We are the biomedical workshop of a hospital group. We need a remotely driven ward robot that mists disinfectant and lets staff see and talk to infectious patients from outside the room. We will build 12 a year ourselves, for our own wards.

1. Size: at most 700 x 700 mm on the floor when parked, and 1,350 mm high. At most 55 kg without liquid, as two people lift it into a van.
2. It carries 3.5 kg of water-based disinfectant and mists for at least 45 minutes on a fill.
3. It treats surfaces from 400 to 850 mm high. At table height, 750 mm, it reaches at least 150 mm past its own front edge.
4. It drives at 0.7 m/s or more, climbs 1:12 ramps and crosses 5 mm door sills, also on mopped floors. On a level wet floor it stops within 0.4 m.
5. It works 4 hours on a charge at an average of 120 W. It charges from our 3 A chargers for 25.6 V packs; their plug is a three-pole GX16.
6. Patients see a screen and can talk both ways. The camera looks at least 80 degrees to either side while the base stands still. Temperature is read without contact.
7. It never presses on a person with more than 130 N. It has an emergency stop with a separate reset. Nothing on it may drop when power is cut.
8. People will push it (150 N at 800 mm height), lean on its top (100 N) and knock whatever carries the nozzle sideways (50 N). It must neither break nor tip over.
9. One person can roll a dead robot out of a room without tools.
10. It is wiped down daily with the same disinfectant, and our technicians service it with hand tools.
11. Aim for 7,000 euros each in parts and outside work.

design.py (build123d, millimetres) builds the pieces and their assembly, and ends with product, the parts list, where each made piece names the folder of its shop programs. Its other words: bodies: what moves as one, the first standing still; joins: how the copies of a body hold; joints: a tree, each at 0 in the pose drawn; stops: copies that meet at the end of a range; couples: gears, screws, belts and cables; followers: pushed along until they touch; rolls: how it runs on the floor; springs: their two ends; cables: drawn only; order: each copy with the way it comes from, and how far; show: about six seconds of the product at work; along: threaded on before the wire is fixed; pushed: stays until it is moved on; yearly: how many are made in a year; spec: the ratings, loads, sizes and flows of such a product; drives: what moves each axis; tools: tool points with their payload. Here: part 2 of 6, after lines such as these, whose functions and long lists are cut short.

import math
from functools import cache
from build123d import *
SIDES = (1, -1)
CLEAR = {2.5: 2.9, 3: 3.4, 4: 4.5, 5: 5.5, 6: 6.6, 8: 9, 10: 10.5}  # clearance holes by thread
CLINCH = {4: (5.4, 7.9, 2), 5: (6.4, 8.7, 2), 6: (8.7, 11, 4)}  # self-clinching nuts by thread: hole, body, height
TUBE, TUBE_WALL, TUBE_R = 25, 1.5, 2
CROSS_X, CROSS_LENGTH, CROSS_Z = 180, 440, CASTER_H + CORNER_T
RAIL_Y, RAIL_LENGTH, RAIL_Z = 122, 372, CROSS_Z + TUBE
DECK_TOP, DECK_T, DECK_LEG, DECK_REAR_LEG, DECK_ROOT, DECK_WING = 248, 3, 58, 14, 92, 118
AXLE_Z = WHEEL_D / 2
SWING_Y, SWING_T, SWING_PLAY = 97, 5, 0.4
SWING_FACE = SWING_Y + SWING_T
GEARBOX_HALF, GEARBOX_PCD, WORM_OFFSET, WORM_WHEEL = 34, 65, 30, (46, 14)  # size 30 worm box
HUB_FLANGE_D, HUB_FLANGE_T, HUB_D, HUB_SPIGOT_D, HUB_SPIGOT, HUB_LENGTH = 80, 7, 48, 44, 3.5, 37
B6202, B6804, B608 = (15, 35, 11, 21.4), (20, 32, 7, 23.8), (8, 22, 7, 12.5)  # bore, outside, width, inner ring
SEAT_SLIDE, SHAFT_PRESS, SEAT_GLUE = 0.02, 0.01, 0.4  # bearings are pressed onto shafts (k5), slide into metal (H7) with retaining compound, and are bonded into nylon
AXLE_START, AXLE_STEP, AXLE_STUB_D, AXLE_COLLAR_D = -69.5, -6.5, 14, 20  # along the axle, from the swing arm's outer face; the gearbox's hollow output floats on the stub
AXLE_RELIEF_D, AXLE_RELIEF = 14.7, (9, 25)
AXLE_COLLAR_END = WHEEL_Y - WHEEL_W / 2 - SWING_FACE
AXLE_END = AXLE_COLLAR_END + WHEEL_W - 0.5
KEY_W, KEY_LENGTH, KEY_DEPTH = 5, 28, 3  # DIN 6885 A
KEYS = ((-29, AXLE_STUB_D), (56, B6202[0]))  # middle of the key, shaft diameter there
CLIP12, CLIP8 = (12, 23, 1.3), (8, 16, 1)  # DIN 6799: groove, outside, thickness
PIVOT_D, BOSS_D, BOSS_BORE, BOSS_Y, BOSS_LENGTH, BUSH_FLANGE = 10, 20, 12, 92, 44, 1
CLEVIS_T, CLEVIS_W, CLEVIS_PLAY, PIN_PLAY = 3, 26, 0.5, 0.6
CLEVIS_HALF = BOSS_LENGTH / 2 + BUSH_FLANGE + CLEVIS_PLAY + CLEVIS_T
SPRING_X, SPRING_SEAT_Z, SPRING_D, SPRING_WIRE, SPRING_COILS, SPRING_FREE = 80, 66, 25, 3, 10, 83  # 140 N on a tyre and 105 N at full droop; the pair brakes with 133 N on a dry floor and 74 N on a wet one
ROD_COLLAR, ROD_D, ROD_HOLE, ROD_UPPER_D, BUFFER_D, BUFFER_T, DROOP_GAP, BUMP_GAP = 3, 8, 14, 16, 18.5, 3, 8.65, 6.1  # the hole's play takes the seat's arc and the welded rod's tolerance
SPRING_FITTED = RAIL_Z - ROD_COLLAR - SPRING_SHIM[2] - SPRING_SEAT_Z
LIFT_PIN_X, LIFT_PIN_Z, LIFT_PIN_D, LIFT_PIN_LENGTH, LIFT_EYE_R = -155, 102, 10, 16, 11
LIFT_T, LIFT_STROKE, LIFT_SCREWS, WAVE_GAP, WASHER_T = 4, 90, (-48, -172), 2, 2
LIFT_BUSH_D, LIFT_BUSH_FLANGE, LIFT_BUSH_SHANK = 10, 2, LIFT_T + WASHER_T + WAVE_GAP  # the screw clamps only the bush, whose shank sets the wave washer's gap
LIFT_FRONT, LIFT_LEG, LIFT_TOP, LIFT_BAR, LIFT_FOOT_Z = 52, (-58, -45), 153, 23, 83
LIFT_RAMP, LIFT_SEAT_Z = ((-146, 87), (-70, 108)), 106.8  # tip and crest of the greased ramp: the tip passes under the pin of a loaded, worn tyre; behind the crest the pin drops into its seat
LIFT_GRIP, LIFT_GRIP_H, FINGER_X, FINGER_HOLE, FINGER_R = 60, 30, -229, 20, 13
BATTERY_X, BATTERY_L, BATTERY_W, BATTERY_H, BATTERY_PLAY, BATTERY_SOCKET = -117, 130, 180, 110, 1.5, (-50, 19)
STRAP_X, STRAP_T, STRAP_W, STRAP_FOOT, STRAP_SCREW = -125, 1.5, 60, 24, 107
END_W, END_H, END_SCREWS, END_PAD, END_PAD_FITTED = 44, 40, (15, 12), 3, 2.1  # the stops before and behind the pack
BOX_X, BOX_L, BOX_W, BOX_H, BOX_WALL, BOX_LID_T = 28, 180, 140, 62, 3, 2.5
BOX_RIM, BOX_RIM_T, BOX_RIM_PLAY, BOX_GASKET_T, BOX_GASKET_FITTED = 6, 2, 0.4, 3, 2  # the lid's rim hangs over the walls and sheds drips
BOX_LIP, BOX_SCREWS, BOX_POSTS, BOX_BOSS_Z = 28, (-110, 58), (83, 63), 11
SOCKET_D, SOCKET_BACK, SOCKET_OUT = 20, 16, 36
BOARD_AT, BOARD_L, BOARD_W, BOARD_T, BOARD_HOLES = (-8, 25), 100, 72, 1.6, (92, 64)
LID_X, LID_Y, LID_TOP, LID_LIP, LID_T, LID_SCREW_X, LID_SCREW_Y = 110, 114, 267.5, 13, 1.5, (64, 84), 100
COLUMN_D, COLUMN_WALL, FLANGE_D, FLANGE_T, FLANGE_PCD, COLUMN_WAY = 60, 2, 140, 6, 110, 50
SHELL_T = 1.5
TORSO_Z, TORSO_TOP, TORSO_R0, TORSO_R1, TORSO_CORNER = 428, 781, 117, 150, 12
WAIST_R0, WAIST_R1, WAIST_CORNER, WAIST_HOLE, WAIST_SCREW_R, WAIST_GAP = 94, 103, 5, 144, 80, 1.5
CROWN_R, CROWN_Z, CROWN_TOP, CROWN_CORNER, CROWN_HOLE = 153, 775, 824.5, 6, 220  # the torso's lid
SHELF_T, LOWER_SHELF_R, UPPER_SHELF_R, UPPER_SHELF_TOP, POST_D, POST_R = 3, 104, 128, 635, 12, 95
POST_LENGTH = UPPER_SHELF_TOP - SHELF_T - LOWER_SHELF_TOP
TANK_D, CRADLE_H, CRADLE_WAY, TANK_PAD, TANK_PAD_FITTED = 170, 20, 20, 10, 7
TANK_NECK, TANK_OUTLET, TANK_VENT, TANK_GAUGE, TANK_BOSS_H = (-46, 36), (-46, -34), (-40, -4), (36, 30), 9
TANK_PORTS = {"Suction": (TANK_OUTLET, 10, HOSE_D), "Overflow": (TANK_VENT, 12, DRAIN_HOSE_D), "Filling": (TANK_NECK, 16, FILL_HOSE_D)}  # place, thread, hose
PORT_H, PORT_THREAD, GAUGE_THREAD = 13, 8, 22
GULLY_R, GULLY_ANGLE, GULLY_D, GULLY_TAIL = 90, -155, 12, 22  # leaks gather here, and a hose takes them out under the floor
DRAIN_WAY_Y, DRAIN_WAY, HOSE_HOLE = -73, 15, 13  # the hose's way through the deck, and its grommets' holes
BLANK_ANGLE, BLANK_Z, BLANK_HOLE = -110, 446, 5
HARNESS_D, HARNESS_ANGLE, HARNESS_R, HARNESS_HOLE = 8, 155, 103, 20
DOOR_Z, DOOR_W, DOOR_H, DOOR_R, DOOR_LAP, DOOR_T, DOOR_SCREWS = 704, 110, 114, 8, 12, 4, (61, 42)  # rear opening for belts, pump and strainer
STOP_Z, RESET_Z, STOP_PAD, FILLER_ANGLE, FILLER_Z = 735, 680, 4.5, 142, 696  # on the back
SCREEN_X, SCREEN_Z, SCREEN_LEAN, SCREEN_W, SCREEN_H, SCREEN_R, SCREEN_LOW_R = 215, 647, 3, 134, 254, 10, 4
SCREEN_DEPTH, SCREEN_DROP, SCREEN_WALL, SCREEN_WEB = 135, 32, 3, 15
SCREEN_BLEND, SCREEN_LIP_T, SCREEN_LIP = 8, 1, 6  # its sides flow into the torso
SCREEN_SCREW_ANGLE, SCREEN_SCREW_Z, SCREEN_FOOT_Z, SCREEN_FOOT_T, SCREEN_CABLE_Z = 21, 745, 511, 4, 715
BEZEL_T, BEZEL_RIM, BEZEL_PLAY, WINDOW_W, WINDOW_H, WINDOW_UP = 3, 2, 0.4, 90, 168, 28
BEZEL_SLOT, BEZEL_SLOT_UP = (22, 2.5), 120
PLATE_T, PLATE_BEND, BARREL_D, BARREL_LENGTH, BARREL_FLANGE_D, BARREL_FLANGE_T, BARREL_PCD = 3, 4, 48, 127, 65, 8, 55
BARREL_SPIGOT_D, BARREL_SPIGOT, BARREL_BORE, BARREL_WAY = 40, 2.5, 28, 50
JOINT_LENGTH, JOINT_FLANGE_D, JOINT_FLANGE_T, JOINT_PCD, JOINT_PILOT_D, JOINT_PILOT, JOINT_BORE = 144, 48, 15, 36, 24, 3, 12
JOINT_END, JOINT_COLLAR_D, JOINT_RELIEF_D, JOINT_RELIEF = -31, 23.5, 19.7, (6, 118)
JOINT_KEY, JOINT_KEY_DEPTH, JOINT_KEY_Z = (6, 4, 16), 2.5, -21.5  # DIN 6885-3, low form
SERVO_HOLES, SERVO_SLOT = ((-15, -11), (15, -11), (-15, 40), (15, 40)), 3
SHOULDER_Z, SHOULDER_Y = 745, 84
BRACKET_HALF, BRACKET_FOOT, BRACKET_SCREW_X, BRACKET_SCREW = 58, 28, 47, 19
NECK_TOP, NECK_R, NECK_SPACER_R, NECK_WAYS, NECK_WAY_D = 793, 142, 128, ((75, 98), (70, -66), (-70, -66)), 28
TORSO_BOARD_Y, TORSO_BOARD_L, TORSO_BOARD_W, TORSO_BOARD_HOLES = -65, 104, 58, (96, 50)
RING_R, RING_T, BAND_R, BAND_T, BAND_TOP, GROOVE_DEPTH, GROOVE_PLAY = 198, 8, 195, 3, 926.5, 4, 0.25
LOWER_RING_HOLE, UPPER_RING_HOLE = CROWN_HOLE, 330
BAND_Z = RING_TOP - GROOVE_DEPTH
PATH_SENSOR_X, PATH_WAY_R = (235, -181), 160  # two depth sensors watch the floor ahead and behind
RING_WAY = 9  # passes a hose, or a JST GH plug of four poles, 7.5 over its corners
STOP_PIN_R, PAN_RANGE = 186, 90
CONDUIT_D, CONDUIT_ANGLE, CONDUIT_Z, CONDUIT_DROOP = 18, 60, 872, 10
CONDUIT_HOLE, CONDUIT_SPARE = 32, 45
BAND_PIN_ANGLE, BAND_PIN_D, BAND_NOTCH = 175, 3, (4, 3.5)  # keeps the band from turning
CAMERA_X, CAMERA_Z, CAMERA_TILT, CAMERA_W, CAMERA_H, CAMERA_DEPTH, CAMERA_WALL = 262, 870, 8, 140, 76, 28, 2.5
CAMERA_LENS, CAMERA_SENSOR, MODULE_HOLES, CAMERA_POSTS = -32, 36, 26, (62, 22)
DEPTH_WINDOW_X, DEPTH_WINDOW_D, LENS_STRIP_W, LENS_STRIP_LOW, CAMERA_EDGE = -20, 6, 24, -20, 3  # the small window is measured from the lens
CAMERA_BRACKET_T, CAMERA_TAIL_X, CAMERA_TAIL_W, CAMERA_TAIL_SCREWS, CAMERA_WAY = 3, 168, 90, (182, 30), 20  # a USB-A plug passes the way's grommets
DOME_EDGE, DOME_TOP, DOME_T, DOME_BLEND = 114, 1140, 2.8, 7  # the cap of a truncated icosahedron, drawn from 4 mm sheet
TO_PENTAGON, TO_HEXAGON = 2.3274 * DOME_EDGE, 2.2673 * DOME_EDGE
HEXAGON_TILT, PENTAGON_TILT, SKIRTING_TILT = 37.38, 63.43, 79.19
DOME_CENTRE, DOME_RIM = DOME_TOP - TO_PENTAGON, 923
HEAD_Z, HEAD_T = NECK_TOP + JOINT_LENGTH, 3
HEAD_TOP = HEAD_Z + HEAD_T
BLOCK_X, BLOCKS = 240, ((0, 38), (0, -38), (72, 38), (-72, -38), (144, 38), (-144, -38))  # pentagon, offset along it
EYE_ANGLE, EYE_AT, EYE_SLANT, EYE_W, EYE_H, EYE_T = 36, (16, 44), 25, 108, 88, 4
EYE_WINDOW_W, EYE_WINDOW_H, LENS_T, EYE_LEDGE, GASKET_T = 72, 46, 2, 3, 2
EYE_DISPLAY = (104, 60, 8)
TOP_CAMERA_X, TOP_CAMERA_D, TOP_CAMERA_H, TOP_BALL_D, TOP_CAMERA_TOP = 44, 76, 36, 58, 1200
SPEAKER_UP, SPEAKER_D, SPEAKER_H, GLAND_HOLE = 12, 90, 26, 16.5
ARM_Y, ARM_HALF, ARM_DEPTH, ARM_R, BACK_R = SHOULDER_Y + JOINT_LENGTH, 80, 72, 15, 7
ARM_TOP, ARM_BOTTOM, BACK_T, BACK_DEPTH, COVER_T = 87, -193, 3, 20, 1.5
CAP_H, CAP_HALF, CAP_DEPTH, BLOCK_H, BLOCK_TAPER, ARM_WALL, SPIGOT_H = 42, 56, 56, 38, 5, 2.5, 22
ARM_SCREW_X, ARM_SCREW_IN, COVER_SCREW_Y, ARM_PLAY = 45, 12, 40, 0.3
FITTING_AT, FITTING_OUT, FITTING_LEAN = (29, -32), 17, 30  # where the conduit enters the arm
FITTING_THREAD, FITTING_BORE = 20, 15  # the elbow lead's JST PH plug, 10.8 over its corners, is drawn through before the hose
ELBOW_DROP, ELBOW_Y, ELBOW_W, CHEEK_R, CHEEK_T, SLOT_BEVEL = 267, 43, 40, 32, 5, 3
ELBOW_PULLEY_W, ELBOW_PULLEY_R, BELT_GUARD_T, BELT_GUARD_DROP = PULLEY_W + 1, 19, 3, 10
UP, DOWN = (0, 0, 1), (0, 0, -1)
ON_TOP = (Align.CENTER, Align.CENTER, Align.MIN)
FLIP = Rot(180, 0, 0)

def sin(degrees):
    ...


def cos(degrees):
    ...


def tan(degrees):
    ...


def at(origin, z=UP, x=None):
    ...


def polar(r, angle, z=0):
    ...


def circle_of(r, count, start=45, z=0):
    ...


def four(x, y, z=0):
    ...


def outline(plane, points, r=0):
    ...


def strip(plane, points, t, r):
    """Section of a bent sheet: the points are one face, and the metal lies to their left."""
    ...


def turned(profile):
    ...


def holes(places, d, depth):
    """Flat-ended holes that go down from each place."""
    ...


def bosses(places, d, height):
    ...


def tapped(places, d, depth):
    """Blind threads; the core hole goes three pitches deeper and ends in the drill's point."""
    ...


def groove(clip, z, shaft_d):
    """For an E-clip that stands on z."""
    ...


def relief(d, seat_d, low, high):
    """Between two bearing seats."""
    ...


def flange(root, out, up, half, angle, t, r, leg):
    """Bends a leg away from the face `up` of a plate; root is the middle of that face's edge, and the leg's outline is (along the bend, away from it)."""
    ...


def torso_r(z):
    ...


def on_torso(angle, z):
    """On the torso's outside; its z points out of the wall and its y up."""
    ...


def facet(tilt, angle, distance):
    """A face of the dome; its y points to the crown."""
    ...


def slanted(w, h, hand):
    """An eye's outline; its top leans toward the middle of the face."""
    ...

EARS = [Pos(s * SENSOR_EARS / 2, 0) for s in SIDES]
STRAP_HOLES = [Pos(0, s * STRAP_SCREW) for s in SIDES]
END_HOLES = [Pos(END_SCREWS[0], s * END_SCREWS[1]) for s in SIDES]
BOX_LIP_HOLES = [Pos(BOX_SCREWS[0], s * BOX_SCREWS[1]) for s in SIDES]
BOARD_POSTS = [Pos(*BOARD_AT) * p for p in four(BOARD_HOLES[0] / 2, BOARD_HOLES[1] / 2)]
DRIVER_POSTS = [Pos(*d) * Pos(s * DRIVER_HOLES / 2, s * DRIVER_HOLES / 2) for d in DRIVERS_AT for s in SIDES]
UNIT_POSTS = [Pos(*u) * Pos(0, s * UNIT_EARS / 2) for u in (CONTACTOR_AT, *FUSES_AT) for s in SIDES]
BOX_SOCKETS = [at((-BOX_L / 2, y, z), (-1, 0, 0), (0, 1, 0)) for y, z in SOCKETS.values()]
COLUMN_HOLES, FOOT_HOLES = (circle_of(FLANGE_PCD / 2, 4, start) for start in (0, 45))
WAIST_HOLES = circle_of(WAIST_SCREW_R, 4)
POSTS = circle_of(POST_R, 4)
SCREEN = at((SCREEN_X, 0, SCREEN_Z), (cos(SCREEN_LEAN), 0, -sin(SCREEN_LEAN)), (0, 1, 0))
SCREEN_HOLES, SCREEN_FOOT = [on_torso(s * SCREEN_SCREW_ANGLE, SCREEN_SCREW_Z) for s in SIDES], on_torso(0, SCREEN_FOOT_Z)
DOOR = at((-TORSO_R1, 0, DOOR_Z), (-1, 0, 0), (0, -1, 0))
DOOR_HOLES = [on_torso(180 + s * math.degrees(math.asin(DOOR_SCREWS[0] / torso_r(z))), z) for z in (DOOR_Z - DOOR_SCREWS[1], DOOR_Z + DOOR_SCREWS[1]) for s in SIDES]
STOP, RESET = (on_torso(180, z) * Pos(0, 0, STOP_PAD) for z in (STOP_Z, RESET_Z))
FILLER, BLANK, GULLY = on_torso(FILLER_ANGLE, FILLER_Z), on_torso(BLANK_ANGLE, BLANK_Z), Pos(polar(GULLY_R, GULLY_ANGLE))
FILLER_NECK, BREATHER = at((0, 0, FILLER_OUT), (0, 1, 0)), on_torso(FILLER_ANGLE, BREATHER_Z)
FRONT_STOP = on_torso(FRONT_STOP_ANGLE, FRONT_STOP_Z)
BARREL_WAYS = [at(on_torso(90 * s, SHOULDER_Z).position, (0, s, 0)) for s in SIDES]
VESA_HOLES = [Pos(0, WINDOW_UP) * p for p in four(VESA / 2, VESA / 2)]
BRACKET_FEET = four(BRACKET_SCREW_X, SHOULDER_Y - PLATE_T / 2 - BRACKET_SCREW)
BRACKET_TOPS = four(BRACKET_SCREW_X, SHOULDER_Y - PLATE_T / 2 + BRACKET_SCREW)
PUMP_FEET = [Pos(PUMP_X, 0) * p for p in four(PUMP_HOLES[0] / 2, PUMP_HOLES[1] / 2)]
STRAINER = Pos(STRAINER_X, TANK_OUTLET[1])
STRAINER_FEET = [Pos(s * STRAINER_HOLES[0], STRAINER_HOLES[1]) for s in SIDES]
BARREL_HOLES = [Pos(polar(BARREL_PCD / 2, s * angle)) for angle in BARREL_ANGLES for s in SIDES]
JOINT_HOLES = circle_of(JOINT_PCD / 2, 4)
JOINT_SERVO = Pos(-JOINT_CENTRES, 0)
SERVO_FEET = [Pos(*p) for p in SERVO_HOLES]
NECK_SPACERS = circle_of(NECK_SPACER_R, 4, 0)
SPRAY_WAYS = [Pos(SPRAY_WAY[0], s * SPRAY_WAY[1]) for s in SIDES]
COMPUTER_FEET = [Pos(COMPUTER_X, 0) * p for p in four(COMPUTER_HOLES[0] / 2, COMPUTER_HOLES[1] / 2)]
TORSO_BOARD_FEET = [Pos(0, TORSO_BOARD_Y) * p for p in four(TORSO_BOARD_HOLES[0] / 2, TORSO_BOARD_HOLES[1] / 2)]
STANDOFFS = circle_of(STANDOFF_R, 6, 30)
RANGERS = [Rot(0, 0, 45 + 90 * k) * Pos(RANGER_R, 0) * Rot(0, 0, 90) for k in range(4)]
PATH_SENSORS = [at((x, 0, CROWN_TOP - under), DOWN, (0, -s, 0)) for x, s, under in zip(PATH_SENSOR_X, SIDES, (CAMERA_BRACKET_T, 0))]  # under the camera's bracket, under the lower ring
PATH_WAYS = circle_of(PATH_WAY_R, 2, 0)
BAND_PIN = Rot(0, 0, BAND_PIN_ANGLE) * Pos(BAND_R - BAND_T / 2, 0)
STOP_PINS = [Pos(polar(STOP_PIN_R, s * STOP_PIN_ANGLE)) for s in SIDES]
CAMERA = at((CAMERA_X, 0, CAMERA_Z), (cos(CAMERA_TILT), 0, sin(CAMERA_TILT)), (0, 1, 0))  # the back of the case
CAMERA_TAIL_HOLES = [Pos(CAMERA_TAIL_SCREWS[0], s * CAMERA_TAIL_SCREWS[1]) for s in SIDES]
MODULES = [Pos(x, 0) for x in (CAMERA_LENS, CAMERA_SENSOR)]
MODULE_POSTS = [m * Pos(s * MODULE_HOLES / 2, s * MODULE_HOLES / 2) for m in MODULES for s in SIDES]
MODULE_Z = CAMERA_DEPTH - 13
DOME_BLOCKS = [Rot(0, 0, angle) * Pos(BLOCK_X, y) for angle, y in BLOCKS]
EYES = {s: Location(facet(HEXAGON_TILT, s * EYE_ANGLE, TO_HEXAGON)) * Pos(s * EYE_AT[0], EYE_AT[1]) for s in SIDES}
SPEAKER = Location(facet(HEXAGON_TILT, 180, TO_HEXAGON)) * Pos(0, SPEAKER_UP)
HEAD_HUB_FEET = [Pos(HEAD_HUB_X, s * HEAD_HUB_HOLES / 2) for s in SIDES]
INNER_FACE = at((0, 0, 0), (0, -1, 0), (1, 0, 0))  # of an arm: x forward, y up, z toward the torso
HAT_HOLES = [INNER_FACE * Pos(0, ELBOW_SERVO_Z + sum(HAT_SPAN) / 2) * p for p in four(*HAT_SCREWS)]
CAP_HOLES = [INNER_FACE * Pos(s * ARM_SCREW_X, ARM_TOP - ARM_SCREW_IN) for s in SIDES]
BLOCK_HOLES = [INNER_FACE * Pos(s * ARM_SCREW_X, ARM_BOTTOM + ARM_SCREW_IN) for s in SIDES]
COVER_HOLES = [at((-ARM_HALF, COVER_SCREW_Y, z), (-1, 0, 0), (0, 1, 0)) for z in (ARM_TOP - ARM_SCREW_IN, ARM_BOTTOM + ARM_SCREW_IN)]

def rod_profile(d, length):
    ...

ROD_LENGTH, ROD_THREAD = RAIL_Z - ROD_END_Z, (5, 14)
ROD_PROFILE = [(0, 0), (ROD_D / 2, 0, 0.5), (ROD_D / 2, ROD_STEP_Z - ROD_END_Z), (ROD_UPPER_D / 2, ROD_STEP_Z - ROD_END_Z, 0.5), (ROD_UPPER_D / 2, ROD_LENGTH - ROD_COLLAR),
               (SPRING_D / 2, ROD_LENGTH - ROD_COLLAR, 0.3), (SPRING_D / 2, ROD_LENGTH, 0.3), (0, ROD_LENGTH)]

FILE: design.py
@cache
def make_guide_rod():
    with BuildPart() as rod:
        turned(ROD_PROFILE)
        tapped([FLIP], *ROD_THREAD)
    return rod.part


# ================================================================ base: wheel drives
@cache
def make_swing_arm_left():
    """Its origin is on the axle, in the outer face."""
    seat, tail, half = SPRING_SEAT_Z - AXLE_Z, LIFT_PIN_Z - AXLE_Z, 17
    edge = seat + SWING_T  # where the spring's seat starts to bend
    with BuildPart() as arm:
        with BuildSketch(Plane.XZ):
            Circle(HUB_FLANGE_D / 2)
            with Locations((CROSS_X, 0)):
                Circle(18)
            Polygon((0, edge), (SPRING_X + half + 20, edge), (CROSS_X - 40, -18), (CROSS_X, -18), (CROSS_X, 18), (0, 34), align=None)
            with Locations((LIFT_PIN_X, tail)):
                Circle(LIFT_EYE_R)
            Polygon((0, 0), (0, tail + LIFT_EYE_R), (LIFT_PIN_X, tail + LIFT_EYE_R), (LIFT_PIN_X, tail - LIFT_EYE_R), align=None)
            for places, d in (([Pos()], HUB_SPIGOT_D + SWING_PLAY), (circle_of(GEARBOX_PCD / 2, 4), CLEAR[6]), ([Pos(CROSS_X, 0)], BOSS_D + SWING_PLAY), ([Pos(LIFT_PIN_X, tail)], LIFT_PIN_D + SWING_PLAY)):
                with Locations(*places):
                    Circle(d / 2, mode=Mode.SUBTRACT)
        extrude(amount=SWING_T)
        leg = RAIL_Y + 15 - SWING_FACE - SWING_T
        flange((SPRING_X, -SWING_T, edge), DOWN, (0, -1, 0), half, 90, SWING_T, SWING_T, [(-half, 0), (half, 0), (half, leg), (-half, leg)])
        holes([Pos(SPRING_X, RAIL_Y - SWING_FACE, seat)], ROD_HOLE, SWING_T)
    return arm.part


@cache
def make_swing_arm_right():
    return mirror(make_swing_arm_left(), Plane.XZ)


@cache
def make_lift_pin():
    with BuildPart() as pin:
        Cylinder(LIFT_PIN_D / 2, LIFT_PIN_LENGTH, align=ON_TOP)
    return pin.part


@cache
def make_lift_slide():
    """Drawn flat and pushed in: x is the robot's, y is the height."""
    (tip, crest), (leg, leg_front) = LIFT_RAMP, LIFT_LEG
    under, grip = LIFT_TOP - LIFT_BAR, LIFT_TOP - LIFT_GRIP_H
    with BuildPart() as slide:
        with BuildSketch():
            Polygon((LIFT_FRONT, LIFT_TOP), (FINGER_X + 2 * FINGER_R, LIFT_TOP), (FINGER_X, grip + 2 * FINGER_R), (FINGER_X, grip), (FINGER_X + LIFT_GRIP, grip), (FINGER_X + LIFT_GRIP + under - grip, under),
                    (leg, under), (leg, LIFT_SEAT_Z), (crest[0] + 3, LIFT_SEAT_Z), crest, tip, (tip[0], LIFT_FOOT_Z), (leg_front, LIFT_FOOT_Z), (leg_front, under), (LIFT_FRONT, under), align=None)
            with Locations(*[(x + LIFT_STROKE / 2, RAIL_Z + TUBE / 2) for x in LIFT_SCREWS]):
                SlotOverall(LIFT_STROKE + LIFT_BUSH_D, LIFT_BUSH_D + PIN_PLAY, mode=Mode.SUBTRACT)
            with Locations((FINGER_X, grip + FINGER_R)):
                Circle(FINGER_R)
                Circle(FINGER_HOLE / 2, mode=Mode.SUBTRACT)
        extrude(amount=LIFT_T)
    return slide.part


BOSS_PROFILE = [(BOSS_BORE / 2, 0, 0.5), (BOSS_D / 2, 0, 0.5), (BOSS_D / 2, BOSS_LENGTH, 0.5), (BOSS_BORE / 2, BOSS_LENGTH, 0.5)]


@cache
def make_pivot_boss():
    with BuildPart() as boss:
        turned(BOSS_PROFILE)
    return boss.part


CENTRE_HOLE = 3


def pin_profile(d, grip, head_d, head_t):
    tip = -grip - 3.5
    return [(0, head_t), (0, tip + CENTRE_HOLE / 2), (CENTRE_HOLE / 2, tip), (d / 2, tip, 0.5), (d / 2, 0), (head_d / 2, 0, 0.3), (head_d / 2, head_t, 0.5)]


PIVOT_GRIP = 2 * CLEVIS_HALF + PIN_PLAY
PIVOT_PROFILE = pin_profile(PIVOT_D - 0.06, PIVOT_GRIP, 15, 3)
PIVOT_GROOVE = -PIVOT_GRIP - CLIP8[2] - 0.05


@cache
def make_pivot_pin():
    with BuildPart() as pin:
        turned(PIVOT_PROFILE)
        groove(CLIP8, PIVOT_GROOVE, PIVOT_D)
    return pin.part


@cache
def make_spring():
    with BuildPart() as spring:
        with BuildSketch():
            Circle(SPRING_D / 2)
            Circle(SPRING_D / 2 - SPRING_WIRE, mode=Mode.SUBTRACT)
        extrude(amount=SPRING_FITTED)
    return spring.part


def washer_of(d, bore, t):
    with BuildPart() as washer:
        with BuildSketch():
            Circle(d / 2)
            Circle(bore / 2, mode=Mode.SUBTRACT)
        extrude(amount=t)
    return washer.part


@cache
def make_buffer():
    return washer_of(BUFFER_D, ROD_D - 0.3, BUFFER_T)


HUB_BORE, HUB_SEAT = 30, B6202[1] + SEAT_SLIDE
HUB_PROFILE = [(HUB_SEAT / 2, -HUB_SPIGOT, 0.5), (HUB_SPIGOT_D / 2, -HUB_SPIGOT, 0.5), (HUB_SPIGOT_D / 2, 0), (HUB_FLANGE_D / 2, 0, 0.5), (HUB_FLANGE_D / 2, HUB_FLANGE_T, 0.5),
               (HUB_D / 2, HUB_FLANGE_T), (HUB_D / 2, HUB_LENGTH, 0.5), (HUB_SEAT / 2, HUB_LENGTH, 0.5), (HUB_SEAT / 2, HUB_LENGTH - B6202[2]), (HUB_BORE / 2, HUB_LENGTH - B6202[2]),
               (HUB_BORE / 2, B6202[2] - HUB_SPIGOT), (HUB_SEAT / 2, B6202[2] - HUB_SPIGOT)]
HUB_HOLES = circle_of(GEARBOX_PCD / 2, 4, z=HUB_FLANGE_T)


@cache
def make_wheel_hub():
    with BuildPart() as hub:
        turned(HUB_PROFILE)
        holes(HUB_HOLES, CLEAR[6], HUB_FLANGE_T)
    return hub.part


AXLE_SEAT = B6202[0] + SHAFT_PRESS
AXLE_PROFILE = [(0, AXLE_START + CENTRE_HOLE / 2), (CENTRE_HOLE / 2, AXLE_START), (AXLE_STUB_D / 2 - 0.015, AXLE_START, 1), (AXLE_STUB_D / 2 - 0.015, AXLE_STEP - 0.5), (AXLE_SEAT / 2, AXLE_STEP), (AXLE_SEAT / 2, HUB_LENGTH),
                (AXLE_COLLAR_D / 2, HUB_LENGTH, 0.3), (AXLE_COLLAR_D / 2, AXLE_COLLAR_END, 0.3), (B6202[0] / 2 - 0.015, AXLE_COLLAR_END), (B6202[0] / 2 - 0.015, AXLE_END, 1), (0, AXLE_END)]
AXLE_GROOVE, AXLE_THREAD = -HUB_SPIGOT - CLIP12[2] - 0.05, (6, 14)
KEY_SEATS = [at((d / 2 - KEY_DEPTH, 0, z), (1, 0, 0), UP) for z, d in KEYS]


@cache
def make_wheel_shaft():
    with BuildPart() as shaft:
        turned(AXLE_PROFILE)
        groove(CLIP12, AXLE_GROOVE, B6202[0])
        relief(AXLE_RELIEF_D, AXLE_SEAT, *AXLE_RELIEF)
        tapped([Pos(0, 0, AXLE_END)], *AXLE_THREAD)
        with BuildSketch(*[Plane(p) for p in KEY_SEATS]):
            SlotOverall(KEY_LENGTH, KEY_W)
        extrude(amount=KEY_W, mode=Mode.SUBTRACT)
    return shaft.part


# ================================================================ base: battery and control box
@cache
def make_battery_strap():
    """A tunnel that the pack slides through."""
    y, top = BATTERY_W / 2 + BATTERY_PLAY, BATTERY_H + 2 * BATTERY_PLAY
    with BuildPart() as strap:
        extrude(strip(Plane.YZ, [(-y - STRAP_FOOT, 0), (-y, 0), (-y, top), (y, top), (y, 0), (y + STRAP_FOOT, 0)], STRAP_T, STRAP_T), STRAP_W / 2, both=True)
        holes([Pos(0, 0, STRAP_T) * p for p in STRAP_HOLES], CLEAR[5], STRAP_T)
    return strap.part


@cache
def make_battery_stop():
    with BuildPart() as stop:
        extrude(strip(Plane.XZ, [(0, END_H), (0, 0), (STRAP_FOOT, 0)], STRAP_T, STRAP_T), END_W / 2, both=True)
        holes([Pos(0, 0, STRAP_T) * p for p in END_HOLES], CLEAR[4], STRAP_T)
    return stop.part


@cache
def make_battery_pad():
    with BuildPart() as pad:
        with BuildSketch():
            RectangleRounded(END_W - 4, END_H - 10, 3)
        extrude(amount=END_PAD)
    return pad.part


@cache
def make_control_box():
    """It slides out through the hatch, once its five plugs and two thumb screws are out."""
    with BuildPart() as box:
        with BuildSketch():
            RectangleRounded(BOX_L, BOX_W, 7)
        extrude(amount=BOX_H)
        with BuildSketch(Plane.XY.offset(BOX_WALL)):
            RectangleRounded(BOX_L - 2 * BOX_WALL, BOX_W - 2 * BOX_WALL, 7 - BOX_WALL)
        extrude(amount=BOX_H, mode=Mode.SUBTRACT)
        with BuildSketch():
            with Locations((-BOX_L / 2, 0)):
                RectangleRounded(2 * BOX_LIP, BOX_W, 7)
        extrude(amount=BOX_WALL)
        with BuildSketch(*four(*BOX_POSTS)):
            RectangleRounded(11, 11, 3)
        extrude(amount=BOX_H)
        bosses(BOARD_POSTS + DRIVER_POSTS + UNIT_POSTS, 7, BOX_BOSS_Z)
        holes([Pos(0, 0, BOX_BOSS_Z) * p for p in BOARD_POSTS + DRIVER_POSTS + UNIT_POSTS], 2.3, BOX_BOSS_Z - 1)
        holes(four(*BOX_POSTS, BOX_H), 2.3, 10)
        holes([Pos(0, 0, BOX_WALL) * p for p in BOX_LIP_HOLES], CLEAR[4], BOX_WALL)
        holes(BOX_SOCKETS, SOCKET_D + 0.5, BOX_WALL)
    return box.part


@cache
def make_box_lid():
    with BuildPart() as lid:
        for more, high, mode in ((BOX_RIM_PLAY + BOX_RIM_T, BOX_RIM + BOX_LID_T, Mode.ADD), (BOX_RIM_PLAY, BOX_RIM, Mode.SUBTRACT)):
            with BuildSketch(Plane.XY.offset(-BOX_RIM)):
                RectangleRounded(BOX_L + 2 * more, BOX_W + 2 * more, 7 + more)
            extrude(amount=high, mode=mode)
        holes(four(*BOX_POSTS, BOX_LID_T), CLEAR[3], BOX_LID_T)
    return lid.part


@cache
def make_box_gasket():
    with BuildPart() as gasket:
        with BuildSketch():
            RectangleRounded(BOX_L, BOX_W, 7)
            Rectangle(BOX_L - 4 * BOX_WALL, BOX_W - 4 * BOX_WALL, mode=Mode.SUBTRACT)
            with Locations(*four(*BOX_POSTS)):
                RectangleRounded(11, 11, 3)
                Circle(CLEAR[3] / 2, mode=Mode.SUBTRACT)
        extrude(amount=BOX_GASKET_T)
    return gasket.part


@cache
def make_control_board():
    with BuildPart() as board:
        with BuildSketch():
            Rectangle(BOARD_L, BOARD_W)
            with GridLocations(*BOARD_HOLES, 2, 2):
                Circle(3.2 / 2, mode=Mode.SUBTRACT)
        extrude(amount=BOARD_T)
    return board.part


# ================================================================ column and torso
COLUMN_LENGTH = TORSO_Z - DECK_TOP - 2 * FLANGE_T


@cache
def make_column():
    return washer_of(COLUMN_D, COLUMN_D - 2 * COLUMN_WALL, COLUMN_LENGTH)


def column_flange(hole, way):
    with BuildPart() as plate:
        with BuildSketch():
            Circle(FLANGE_D / 2)
            with Locations(*circle_of(FLANGE_D / 2 + 12, 4)):
                Circle(36, mode=Mode.SUBTRACT)
            fillet(vertices(), 5)
            Circle(way / 2, mode=Mode.SUBTRACT)
            with Locations(*COLUMN_HOLES):
                Circle(hole / 2, mode=Mode.SUBTRACT)
        extrude(amount=FLANGE_T)
    return plate.part


@cache
def make_column_foot():
    return column_flange(CLEAR[8], COLUMN_WAY)


@cache
def make_column_head():
    return column_flange(6, COLUMN_WAY + 4)


def pail(hole, r0, r1, height, corner):
    """Half section of a spun shell that stands on its bottom."""
    return strip(Plane.XZ, [(hole / 2, 0), (r0, 0), (r1, height)], SHELL_T, corner - SHELL_T)


WAIST_SHAPE = (WAIST_HOLE, WAIST_R0, WAIST_R1, TORSO_Z - LID_TOP - WAIST_GAP, WAIST_CORNER)
TORSO_SHAPE = (COLUMN_WAY, TORSO_R0, TORSO_R1, TORSO_TOP - TORSO_Z, TORSO_CORNER)
CROWN_SHAPE = (CROWN_HOLE, CROWN_R - 0.5, CROWN_R, CROWN_TOP - CROWN_Z, CROWN_CORNER)
IN_TORSO = Pos(0, 0, -TORSO_Z)
# the torso's holes: places, diameter
TORSO_HOLES = [([Pos(0, 0, SHELL_T) * p for p in COLUMN_HOLES + POSTS], CLEAR[6]), ([Pos(0, 0, SHELL_T) * GULLY], GULLY_D + 0.5), ([IN_TORSO * p for p in SCREEN_HOLES], CLEAR[4]),
               ([IN_TORSO * p for p in (SCREEN_FOOT, *DOOR_HOLES)], CLINCH[4][0]), ([IN_TORSO * at(on_torso(0, SCREEN_CABLE_Z).position, (1, 0, 0))], HARNESS_HOLE), ([IN_TORSO * p for p in (FILLER, FRONT_STOP)], 22.5),
               ([IN_TORSO * BREATHER], GULLY_D + 0.5), ([IN_TORSO * BLANK], BLANK_HOLE), ([IN_TORSO * p for p in BARREL_WAYS], BARREL_WAY)]
DOOR_DEPTH = 32  # of the curved wall, seen from behind


def door_outline(more=0):
    with BuildSketch() as sketch:
        RectangleRounded(DOOR_W + 2 * more, DOOR_H + 2 * more, DOOR_R + more / 2)
    return sketch.sketch


@cache
def make_waist():
    """It carries nothing; the heads of the posts' screws keep its rim centred under the torso."""
    with BuildPart() as waist:
        revolve(pail(*WAIST_SHAPE), Axis.Z)
        holes([Pos(0, 0, SHELL_T) * p for p in WAIST_HOLES], CLEAR[4], SHELL_T)
    return waist.part


@cache
def make_torso():
    with BuildPart() as torso:
        revolve(pail(*TORSO_SHAPE), Axis.Z)
        for places, d in TORSO_HOLES:
            holes([p * Pos(0, 0, 4) for p in places], d, 14)
        extrude(IN_TORSO * DOOR * door_outline(), -DOOR_DEPTH, mode=Mode.SUBTRACT)
    return torso.part


def torso_layer(inner, outer):
    """Half section of a layer that follows the torso's wall, so far outside it."""
    return outline(Plane.XZ, [(TORSO_R0 + inner, TORSO_Z), (TORSO_R0 + outer, TORSO_Z), (TORSO_R1 + outer, TORSO_TOP), (TORSO_R1 + inner, TORSO_TOP)])


@cache
def make_door():
    with BuildPart() as door:
        revolve(torso_layer(0, DOOR_T), Axis.Z)
        extrude(DOOR * door_outline(DOOR_LAP), DOOR_DEPTH + DOOR_LAP, both=True, mode=Mode.INTERSECT)
        for button, d in ((STOP, 22.5), (RESET, GLAND_HOLE)):
            bosses([button * FLIP], d + 11.5, STOP_PAD + SHELL_T)
            holes([button], d, STOP_PAD + SHELL_T)
        holes([p * Pos(0, 0, DOOR_T + 1) for p in DOOR_HOLES], CLEAR[5], DOOR_T + 2)
        holes([p * Pos(0, 0, DOOR_T + 0.5) for p in DOOR_HOLES], 9.5, 1)
    return door.part


@cache
def make_torso_lid():
    """Drawn as it is spun, on its top face."""
    with BuildPart() as lid:
        revolve(pail(*CROWN_SHAPE), Axis.Z)
        holes([Pos(0, 0, SHELL_T) * p for p in NECK_SPACERS], CLEAR[5], SHELL_T)
        holes([Pos(0, 0, SHELL_T) * p for p in SPRAY_WAYS], HOSE_HOLE, SHELL_T)
    return lid.part


@cache
def make_lower_shelf():
    with BuildPart() as shelf:
        with BuildSketch():
            Circle(LOWER_SHELF_R)
            Circle(COLUMN_WAY / 2, mode=Mode.SUBTRACT)
            with Locations(*COLUMN_HOLES, *POSTS):
                Circle(CLEAR[6] / 2, mode=Mode.SUBTRACT)
            with Locations(polar(LOWER_SHELF_R, GULLY_ANGLE)):
                SlotCenterToCenter(2 * (LOWER_SHELF_R - GULLY_R), 2 * GULLY_D, GULLY_ANGLE, mode=Mode.SUBTRACT)
        extrude(amount=SHELF_T)
    return shelf.part


POST_THREAD = (6, 16)


@cache
def make_post():
    with BuildPart() as post:
        turned(rod_profile(POST_D, POST_LENGTH))
        tapped([FLIP, Pos(0, 0, POST_LENGTH)], *POST_THREAD)
    return post.part


@cache
def make_tank_cradle():
    """It sits over the column's bolt heads, and the harness leaves under the tank through its gap."""
    with BuildPart() as cradle:
        with BuildSketch():
            Circle(TANK_D / 2 - 1)
            Circle(FLANGE_PCD / 2 - 12, mode=Mode.SUBTRACT)
            with Locations(*COLUMN_HOLES):
                Circle(5.5, mode=Mode.SUBTRACT)
            Rectangle(TANK_D, CRADLE_WAY, rotation=HARNESS_ANGLE, align=(Align.MIN, Align.CENTER), mode=Mode.SUBTRACT)
        extrude(amount=CRADLE_H)
    return cradle.part


@cache
def make_tank_pad():
    with BuildPart() as pad:
        with BuildSketch():
            Circle(30)
        extrude(amount=TANK_PAD)
    return pad.part


@cache
def make_upper_shelf():
    with BuildPart() as shelf:
        with BuildSketch():
            Circle(UPPER_SHELF_R)
            for places, d in ((POSTS, CLEAR[6]), (BRACKET_FEET, CLINCH[5][0]), (PUMP_FEET + [STRAINER * p for p in STRAINER_FEET], CLINCH[4][0]), ([Pos(polar(HARNESS_R, HARNESS_ANGLE))], HARNESS_HOLE),
                              *[([Pos(*port)], d + 12) for port, d, _ in TANK_PORTS.values()], ([Pos(*TANK_GAUGE)], GAUGE_THREAD + 12)):
                with Locations(*places):
                    Circle(d / 2, mode=Mode.SUBTRACT)
        extrude(amount=SHELF_T)
    return shelf.part


def screen_outline(inset, more=0):
    """So far inside the housing's face, and so much higher; round above and nearly square below."""
    with BuildSketch() as sketch:
        Rectangle(SCREEN_W - 2 * inset, SCREEN_H + more - 2 * inset)
        fillet(sketch.vertices().group_by(Axis.Y)[-1], SCREEN_R - inset)
        fillet(sketch.vertices().group_by(Axis.Y)[0], SCREEN_LOW_R - inset)
    return sketch.sketch


def screen_body(wall):
    """The housing's outside, or the room so far inside it, in the screen's own axes."""
    rise = SCREEN_DEPTH * tan(SCREEN_LEAN)
    with BuildPart() as body:
        for depth, top, drop in ((0, 0, 0), (SCREEN_DEPTH, rise, SCREEN_DROP + rise)):
            with BuildSketch(Plane.XY.offset(-depth)):
                with Locations((0, -(top + drop) / 2)):
                    add(screen_outline(wall, drop - top))
        loft(ruled=True)
    return body.part

def screen_root():
    """The blends between the housing's sides and the torso; each ends in a thin lip."""
    side, low, high = SCREEN_W / 2, SCREEN_Z - SCREEN_H / 2 - SCREEN_DROP + 2 * SCREEN_R, SCREEN_Z + SCREEN_H / 2 - SCREEN_R
    with BuildPart() as root:
        for z in (low, high):
            r = torso_r(z) + SCREEN_LIP_T
            centre = Vector(math.sqrt((r + SCREEN_BLEND) ** 2 - (side + SCREEN_BLEND) ** 2), side + SCREEN_BLEND)
            toe = centre.normalized() * r
            with BuildSketch(Plane.XY.offset(z)):
                with BuildLine():
                    Polyline(toe, centre.normalized() * (r - SCREEN_LIP), (toe.X - 1, side - 1), (centre.X, side - 1), (centre.X, side))
                    RadiusArc((centre.X, side), toe, SCREEN_BLEND)
                make_face()
        loft(ruled=True)
        mirror(about=Plane.XZ)
    return root.part


@cache
def make_screen_housing():
    to_screen = SCREEN.inverse()
    torso = to_screen * Pos(0, 0, TORSO_Z) * Rot(0, 0, 180) * Solid.make_cone(TORSO_R0, TORSO_R1, TORSO_TOP - TORSO_Z)
    with BuildPart() as housing:
        add(screen_body(0))
        add(split(screen_body(SCREEN_WALL), Plane.XY.offset(-SCREEN_WEB - SCREEN_WALL), Keep.BOTTOM, Mode.PRIVATE), mode=Mode.SUBTRACT)
        bosses([to_screen * p * Pos(0, 0, -2) for p in SCREEN_HOLES], 22, 16)
        bosses([to_screen * SCREEN_FOOT * Pos(0, 0, -2)], 18, 60)
        add(screen_body(0), mode=Mode.INTERSECT)
        add(to_screen * screen_root())
        add(torso, mode=Mode.SUBTRACT)
        extrude(screen_outline(BEZEL_RIM - BEZEL_PLAY), BEZEL_T, dir=DOWN, mode=Mode.SUBTRACT)
        with BuildSketch():
            RectangleRounded(SCREEN_W - 16, SCREEN_H - 17, 2)
        extrude(amount=-SCREEN_WEB, mode=Mode.SUBTRACT)
        holes(VESA_HOLES, CLEAR[4], SCREEN_WEB + SCREEN_WALL)
        holes([Pos(0, WINDOW_UP)], 56, SCREEN_WEB + SCREEN_WALL)
        holes([to_screen * p * FLIP * Pos(0, 0, 1) for p in SCREEN_HOLES], 5, 10)
        holes([to_screen * SCREEN_FOOT * Pos(0, 0, SCREEN_FOOT_T)], CLEAR[5], 2 * SCREEN_FOOT_T)
        holes([to_screen * SCREEN_FOOT * Pos(0, 0, SCREEN_FOOT_T) * FLIP], 9.5, 60)  # the lower screw is reached from below
    return housing.part


@cache
def make_bezel():
    with BuildPart() as bezel:
        with BuildSketch():
            add(screen_outline(BEZEL_RIM))
            with Locations((0, BEZEL_SLOT_UP)):
                SlotOverall(*BEZEL_SLOT, mode=Mode.SUBTRACT)
            with Locations((0, WINDOW_UP)):
                RectangleRounded(WINDOW_W, WINDOW_H, 3, mode=Mode.SUBTRACT)
        extrude(amount=BEZEL_T)
    return bezel.part


# ================================================================ head and shoulder joints
def servo_seat(slot=0):
    """Holes for a servo's screws and shaft, or slots along which its belt is tightened."""
    with BuildSketch() as sketch:
        for places, d in (([Pos()], 14), (SERVO_FEET, CLEAR[3])):
            with Locations(*places):
                SlotCenterToCenter(slot, d) if slot else Circle(d / 2)
    return sketch.sketch


def joint_seat():
    with BuildSketch() as sketch:
        Circle(BARREL_SPIGOT_D / 2 + 0.2)
        with Locations(*BARREL_HOLES):
            Circle(CLEAR[4] / 2)
        add(JOINT_SERVO * servo_seat(SERVO_SLOT))
    return sketch.sketch


@cache
def make_shoulder_bracket():
    """Its origin is on the shoulder's axis, in the outer face."""
    low, high = UPPER_SHELF_TOP - SHOULDER_Z, NECK_TOP - PLATE_T - SHOULDER_Z
    here = Pos(0, -SHOULDER_Y, 0)
    with BuildPart() as bracket:
        extrude(strip(Plane.YZ, [(-BRACKET_FOOT - PLATE_T, low), (0, low), (0, high - PLATE_T), (BRACKET_FOOT, high - PLATE_T)], PLATE_T, PLATE_BEND), BRACKET_HALF, both=True)
        extrude(at((0, 0, 0), (0, 1, 0), UP) * joint_seat(), PLATE_T, dir=(0, -1, 0), mode=Mode.SUBTRACT)
        holes([Pos(0, 0, low + PLATE_T) * here * p for p in BRACKET_FEET[:2]], CLEAR[5], PLATE_T)
        holes([Pos(0, 0, high) * here * p for p in BRACKET_TOPS[:2]], CLINCH[5][0], PLATE_T)
    return bracket.part


@cache
def make_neck_plate():
    with BuildPart() as plate:
        with BuildSketch():
            Circle(NECK_R)
            add(joint_seat(), mode=Mode.SUBTRACT)
            for places, d in ((BRACKET_TOPS, CLEAR[5]), (NECK_SPACERS, CLINCH[5][0]), (COMPUTER_FEET + TORSO_BOARD_FEET, 2.5), ([Pos(*p) for p in NECK_WAYS], NECK_WAY_D), (SPRAY_WAYS, HOSE_HOLE)):
                with Locations(*places):
                    Circle(d / 2, mode=Mode.SUBTRACT)
        extrude(amount=-PLATE_T)
    return plate.part


@cache
def make_torso_board():
    with BuildPart() as board:
        with BuildSketch():
            Rectangle(TORSO_BOARD_L, TORSO_BOARD_W)
            with GridLocations(*TORSO_BOARD_HOLES, 2, 2):
                Circle(2.7 / 2, mode=Mode.SUBTRACT)
        extrude(amount=BOARD_T)
    return board.part


BARREL_SEAT = B6804[1] + SEAT_SLIDE
BARREL_PROFILE = [(BARREL_SEAT / 2, -BARREL_SPIGOT, 0.5), (BARREL_SPIGOT_D / 2, -BARREL_SPIGOT, 0.5), (BARREL_SPIGOT_D / 2, 0), (BARREL_FLANGE_D / 2, 0, 0.5), (BARREL_FLANGE_D / 2, BARREL_FLANGE_T, 0.5),
                  (BARREL_D / 2 - 2, BARREL_FLANGE_T), (BARREL_D / 2 - 2, BARREL_LENGTH, 0.5), (BARREL_SEAT / 2, BARREL_LENGTH, 0.5), (BARREL_SEAT / 2, BARREL_LENGTH - B6804[2]),
                  (BARREL_BORE / 2, BARREL_LENGTH - B6804[2]), (BARREL_BORE / 2, B6804[2] - BARREL_SPIGOT), (BARREL_SEAT / 2, B6804[2] - BARREL_SPIGOT)]


@cache
def make_joint_barrel():
    with BuildPart() as barrel:
        turned(BARREL_PROFILE)
        holes([Pos(0, 0, BARREL_FLANGE_T) * p for p in BARREL_HOLES], 4, BARREL_FLANGE_T)
    return barrel.part


JOINT_SEAT, JOINT_KEY_SEAT = B6804[0] + SHAFT_PRESS, at((B6804[0] / 2 - JOINT_KEY_DEPTH, 0, JOINT_KEY_Z), (1, 0, 0), UP)
JOINT_PROFILE = [(JOINT_BORE / 2, JOINT_END, 1), (JOINT_SEAT / 2, JOINT_END, 0.5), (JOINT_SEAT / 2, BARREL_LENGTH), (JOINT_COLLAR_D / 2, BARREL_LENGTH), (JOINT_COLLAR_D / 2, JOINT_LENGTH - JOINT_FLANGE_T),
                 (JOINT_FLANGE_D / 2, JOINT_LENGTH - JOINT_FLANGE_T, 0.5), (JOINT_FLANGE_D / 2, JOINT_LENGTH, 0.5), (JOINT_PILOT_D / 2, JOINT_LENGTH),
                 (JOINT_PILOT_D / 2, JOINT_LENGTH + JOINT_PILOT, 0.5), (JOINT_BORE / 2, JOINT_LENGTH + JOINT_PILOT, 1)]


@cache
def make_joint_shaft():
    with BuildPart() as shaft:
        turned(JOINT_PROFILE)
        relief(JOINT_RELIEF_D, JOINT_SEAT, *JOINT_RELIEF)
        holes([Pos(0, 0, JOINT_LENGTH) * p for p in JOINT_HOLES], 5, JOINT_FLANGE_T)
        with BuildSketch(Plane(JOINT_KEY_SEAT)):
            SlotOverall(JOINT_KEY[2], JOINT_KEY[0])
        extrude(amount=JOINT_KEY[1], mode=Mode.SUBTRACT)
    return shaft.part


# ================================================================ band and front camera
def band_ring(hole, bores):
    with BuildPart() as ring:
        with BuildSketch():
            Circle(RING_R)
            Circle(hole / 2, mode=Mode.SUBTRACT)
            for places, d in bores:
                with Locations(*places):
                    Circle(d / 2, mode=Mode.SUBTRACT)
        extrude(amount=RING_T)
        with BuildSketch(Plane.XY.offset(RING_T)):
            Circle(BAND_R + GROOVE_PLAY)
            Circle(BAND_R - BAND_T - GROOVE_PLAY, mode=Mode.SUBTRACT)
        extrude(amount=-GROOVE_DEPTH, mode=Mode.SUBTRACT)
    return ring.part


LOWER_RING_PLAIN, LOWER_RING_WAYS = STANDOFFS + NECK_SPACERS, PATH_WAYS + SPRAY_WAYS
LOWER_RING_TAPPED = [(CAMERA_TAIL_HOLES, 4), ([r * e for r in RANGERS + [Pos(PATH_SENSOR_X[1], 0) * Rot(0, 0, 90)] for e in EARS], 3)]
UPPER_RING_PLAIN = STANDOFFS + STOP_PINS


@cache
def make_lower_ring():
    return band_ring(LOWER_RING_HOLE, [(LOWER_RING_PLAIN, CLEAR[5]), (LOWER_RING_WAYS, RING_WAY), ([BAND_PIN], BAND_PIN_D), *LOWER_RING_TAPPED])


@cache
def make_upper_ring():
    """Drawn groove up."""
    return band_ring(UPPER_RING_HOLE, [(UPPER_RING_PLAIN, CLEAR[5])])


BAND_H, BAND_GAP = BAND_TOP - BAND_Z - 0.8, 0.3  # it floats in its grooves; the seam's gap is in degrees
BAND_HOLES = [(s * CONDUIT_ANGLE, CONDUIT_HOLE) for s in SIDES] + [(0, CAMERA_WAY)]  # angle, diameter


@cache
def make_band():
    with BuildPart() as band:
        revolve(outline(Plane.XZ.rotated((0, 0, 180 + BAND_GAP / 2)), [(BAND_R - BAND_T, 0), (BAND_R, 0), (BAND_R, BAND_H), (BAND_R - BAND_T, BAND_H)]), Axis.Z, 360 - BAND_GAP)
        for angle, d in BAND_HOLES:
            holes([at(polar(BAND_R + 1, angle, CONDUIT_Z - BAND_Z), polar(1, angle))], d, 2 * BAND_T)
        with Locations(BAND_PIN):
            Box(2 * BAND_T, *BAND_NOTCH, align=ON_TOP, mode=Mode.SUBTRACT)
    return band.part


@cache
def make_camera_case():
    with BuildPart() as case:
        with BuildSketch():
            RectangleRounded(CAMERA_W, CAMERA_H, 5)
        extrude(amount=CAMERA_DEPTH)
        fillet(case.edges().group_by(Axis.Z)[-1], CAMERA_EDGE)
        with BuildSketch():
            RectangleRounded(CAMERA_W - 2 * CAMERA_WALL, CAMERA_H - 2 * CAMERA_WALL, 5 - CAMERA_WALL)
        extrude(amount=CAMERA_DEPTH - CAMERA_WALL, mode=Mode.SUBTRACT)
        bosses(four(*CAMERA_POSTS), 12, CAMERA_DEPTH - 1)
        bosses([Pos(0, 0, MODULE_Z) * p for p in MODULE_POSTS], 7, CAMERA_DEPTH - MODULE_Z - 1)
        with BuildSketch(Plane.XY.offset(CAMERA_DEPTH)):  # the strip round the lens, and the thermometer's ring
            with Locations((CAMERA_LENS, LENS_STRIP_LOW)):
                Rectangle(LENS_STRIP_W, CAMERA_H / 2 - CAMERA_EDGE - LENS_STRIP_LOW, align=(Align.CENTER, Align.MIN))
            fillet(vertices().group_by(Axis.Y)[0], 10)
            with Locations((CAMERA_SENSOR, 0)):
                Circle(14)
                Circle(11, mode=Mode.SUBTRACT)
        extrude(amount=1)
        holes([Pos(0, 0, CAMERA_DEPTH + 1) * m for m in MODULES], 14.5, CAMERA_WALL + 1)
        holes([Pos(CAMERA_LENS + DEPTH_WINDOW_X, 0, CAMERA_DEPTH)], DEPTH_WINDOW_D + 0.5, CAMERA_WALL)
        holes([p * FLIP for p in four(*CAMERA_POSTS)] + [Pos(0, 0, MODULE_Z) * p * FLIP for p in MODULE_POSTS], 2.3, 10)
    return case.part


@cache
def make_camera_bracket():
    """Its upright closes the back of the case; its origin is the middle of that face."""
    t, r, turn = CAMERA_BRACKET_T, PLATE_BEND, 90 + CAMERA_TILT
    low = (CROWN_TOP + r - CAMERA_Z + (r + t) * sin(CAMERA_TILT)) / cos(CAMERA_TILT)  # where the bend starts
    half, tail = CAMERA_TAIL_W / 2, (CAMERA * Pos(0, low, -r - t)).position.X - CAMERA_TAIL_X
    with BuildPart() as bracket:
        with BuildSketch():
            RectangleRounded(CAMERA_W, CAMERA_H, 5)
            with Locations((0, low)):
                Rectangle(CAMERA_TAIL_W, -low, align=(Align.CENTER, Align.MIN))
            with Locations(*four(*CAMERA_POSTS)):
                Circle(CLEAR[3] / 2, mode=Mode.SUBTRACT)
            Circle(CAMERA_WAY / 2, mode=Mode.SUBTRACT)
        extrude(amount=-t)
        flange((0, low, 0), (0, -1, 0), UP, half, turn, t, r, [(-half, 0), (half, 0), (half, tail), (-half, tail)])
        holes([CAMERA.inverse() * Pos(0, 0, CROWN_TOP + 1) * p for p in CAMERA_TAIL_HOLES], CLEAR[4], 2 * t)
        holes([CAMERA.inverse() * PATH_SENSORS[0] * p for p in EARS], 3, t)
    return bracket.part


# ================================================================ head
def dome_body(wall, bottom, blend):
    """The dome's outside, or the room so far inside it; its origin is the middle of the rim."""
    with BuildPart() as body:
        with Locations((0, 0, bottom - DOME_RIM)):
            Box(700, 700, DOME_TOP - wall - bottom, align=ON_TOP)
        for angle in range(0, 360, 72):
            for face in (facet(HEXAGON_TILT, angle + 36, TO_HEXAGON - wall), facet(PENTAGON_TILT, angle, TO_PENTAGON - wall), facet(SKIRTING_TILT, angle + 36, TO_HEXAGON - wall)):
                split(bisect_by=Plane(Pos(0, 0, -DOME_RIM) * Location(face)), keep=Keep.BOTTOM)
        if blend:
            fillet([e for e in body.edges() if e.center().Z > bottom - DOME_RIM + 1], blend)
    return body.part


IN_DOME = Pos(0, 0, -DOME_RIM)
EYE_OPENING, EYE_CORNER = (EYE_WINDOW_W - 2 * EYE_LEDGE, EYE_WINDOW_H - 2 * EYE_LEDGE), 3.5
DOME_HOLES = [IN_DOME * Pos(TOP_CAMERA_X, 0, DOME_TOP), IN_DOME * SPEAKER]


@cache
def make_dome():
    with BuildPart() as dome:
        add(dome_body(0, DOME_RIM, DOME_BLEND))
        add(dome_body(DOME_T, DOME_RIM - 5, DOME_BLEND - DOME_T), mode=Mode.SUBTRACT)
        for s in SIDES:
            extrude(outline(Plane(IN_DOME * EYES[s]), slanted(*EYE_OPENING, s), EYE_CORNER), 2 * DOME_T, both=True, mode=Mode.SUBTRACT)
        holes(DOME_HOLES, GLAND_HOLE, 2 * DOME_T)
    return dome.part


@cache
def make_head_floor():
    rim = section(dome_body(DOME_T + 1.5, DOME_RIM, 0), Plane.XY.offset(HEAD_TOP - DOME_RIM))
    with BuildPart() as floor:
        with BuildSketch():
            add(Pos(0, 0, DOME_RIM - HEAD_TOP) * rim)
            fillet(vertices(), 10)
            for places, d in (([Pos()], JOINT_PILOT_D + 0.4), (JOINT_HOLES + DOME_BLOCKS + [Pos(STOP_PIN_R, 0)], CLEAR[5]), (HEAD_HUB_FEET, CLEAR[4])):
                with Locations(*places):
                    Circle(d / 2, mode=Mode.SUBTRACT)
        extrude(amount=HEAD_T)
    return floor.part


@cache
def make_dome_block():
    with BuildPart() as block:
        with Locations((-9, 0, 0)):
            Box(40, 22, 24, align=(Align.MIN, Align.CENTER, Align.MIN))
        split(bisect_by=Plane(Pos(-BLOCK_X, 0, -HEAD_TOP) * Location(facet(PENTAGON_TILT, 0, TO_PENTAGON - DOME_T))), keep=Keep.BOTTOM)
        holes([FLIP], 5, 12)
    return block.part


@cache
def make_eye_frame():
    """The left eye's; the right one is the same piece turned over."""
    with BuildPart() as frame:
        extrude(outline(Plane.XY, slanted(EYE_W, EYE_H, 1), 1), EYE_T, dir=UP)
        extrude(outline(Plane.XY, slanted(EYE_WINDOW_W, EYE_WINDOW_H, 1), 1), EYE_T, dir=UP, mode=Mode.SUBTRACT)
    return frame.part


@cache
def make_eye_lens():
    with BuildPart() as lens:
        extrude(outline(Plane.XY, slanted(EYE_WINDOW_W - 0.6, EYE_WINDOW_H - 0.6, 1), 1), LENS_T, dir=UP)
    return lens.part


@cache
def make_eye_gasket():
    with BuildPart() as gasket:
        with BuildSketch():
            RectangleRounded(*EYE_DISPLAY[:2], 3)
            add(outline(Plane.XY, slanted(*EYE_OPENING, 1), EYE_CORNER), mode=Mode.SUBTRACT)
        extrude(amount=GASKET_T)
    return gasket.part


# ================================================================ arms: the left one is drawn, from the shoulder's axis in its inner face
ARM_H, ARM_MIDDLE = ARM_TOP - ARM_BOTTOM, (ARM_TOP + ARM_BOTTOM) / 2


def arm_section(z, half=ARM_HALF, depth=ARM_DEPTH, wall=0):
    with BuildSketch(Plane.XY.offset(z)) as sketch:
        with Locations((0, depth / 2)):
            Rectangle(2 * (half - wall), depth - 2 * wall)
        fillet(sketch.vertices().group_by(Axis.Y)[-1], ARM_R - wall)
        fillet(sketch.vertices().group_by(Axis.Y)[0], max(BACK_R - wall, 1))
    return sketch.sketch


@cache
def make_arm_back_left():
    with BuildPart() as back:
        extrude(strip(Plane.XY.offset(ARM_BOTTOM), [(-ARM_HALF, BACK_DEPTH), (-ARM_HALF, 0), (ARM_HALF, 0), (ARM_HALF, BACK_DEPTH)], BACK_T, BACK_R - BACK_T), ARM_H, dir=UP)
        for places, d in (([INNER_FACE], JOINT_PILOT_D + 0.4), ([INNER_FACE * p for p in JOINT_HOLES], CLEAR[5]), (CAP_HOLES + BLOCK_HOLES, CLEAR[4]), ([INNER_FACE * Pos(*FITTING_AT)], FITTING_THREAD + 0.5)):
            holes(places, d, BACK_T)
        with BuildSketch(*[Plane(p) for p in HAT_HOLES]):  # the elbow's belt is tightened from outside, by sliding the servo's bracket up
            SlotCenterToCenter(SERVO_SLOT, CLEAR[4], 90)
        extrude(amount=-BACK_T, mode=Mode.SUBTRACT)
    return back.part


@cache
def make_arm_back_right():
    return mirror(make_arm_back_left(), Plane.XZ)


@cache
def make_arm_cover():
    """Its origin is half way up; the right one is the same piece upside down."""
    edge = BACK_DEPTH + 0.4
    with BuildPart() as cover:
        extrude(strip(Plane.XY, [(ARM_HALF, edge), (ARM_HALF, ARM_DEPTH), (-ARM_HALF, ARM_DEPTH), (-ARM_HALF, edge)], COVER_T, ARM_R - COVER_T), ARM_H / 2 - 0.2, both=True)
        holes([Pos(0, 0, -ARM_MIDDLE) * p for p in COVER_HOLES], CLEAR[4], COVER_T)
    return cover.part


def spigot(z, way, back_holes, cover_hole):
    """The collar by which a cap or block sits in the arm, with its three inserts."""
    extrude(arm_section(z, ARM_HALF - ARM_PLAY, wall=BACK_T), SPIGOT_H, dir=(0, 0, way))
    extrude(split(arm_section(z, wall=COVER_T + ARM_PLAY), Plane.XZ.offset(-BACK_DEPTH - 1), Keep.BOTTOM, Mode.PRIVATE), SPIGOT_H, dir=(0, 0, way))
    extrude(arm_section(z, wall=BACK_T + ARM_WALL), SPIGOT_H, dir=(0, 0, way), mode=Mode.SUBTRACT)
    seats = [p * Pos(0, 0, -BACK_T) for p in back_holes] + [cover_hole * Pos(0, 0, -COVER_T)]
    bosses([p * FLIP for p in seats], 11, 9)
    holes(seats, 5, 9)


@cache
def make_arm_cap_left():
    with BuildPart() as cap:
        loft([arm_section(ARM_TOP + 8), arm_section(ARM_TOP + CAP_H, CAP_HALF, CAP_DEPTH)], ruled=True)
        fillet(cap.edges().group_by(Axis.Z)[-1], 4)
        extrude(arm_section(ARM_TOP), 8, dir=UP)
        room = BACK_T + ARM_WALL
        extrude(arm_section(ARM_TOP, wall=room), 8, dir=UP, mode=Mode.SUBTRACT)
        loft([arm_section(ARM_TOP + 8, wall=room), arm_section(ARM_TOP + CAP_H - ARM_WALL, CAP_HALF + 2, CAP_DEPTH + 2, room)], ruled=True, mode=Mode.SUBTRACT)
        spigot(ARM_TOP, -1, CAP_HOLES, COVER_HOLES[0])
    return cap.part


@cache
def make_arm_cap_right():
    return mirror(make_arm_cap_left(), Plane.XZ)


ELBOW_IN, ELBOW_OUT = ELBOW_Y - ELBOW_W / 2 - ELBOW_PULLEY_W, ELBOW_Y + ELBOW_W / 2  # the faces of its two bearings
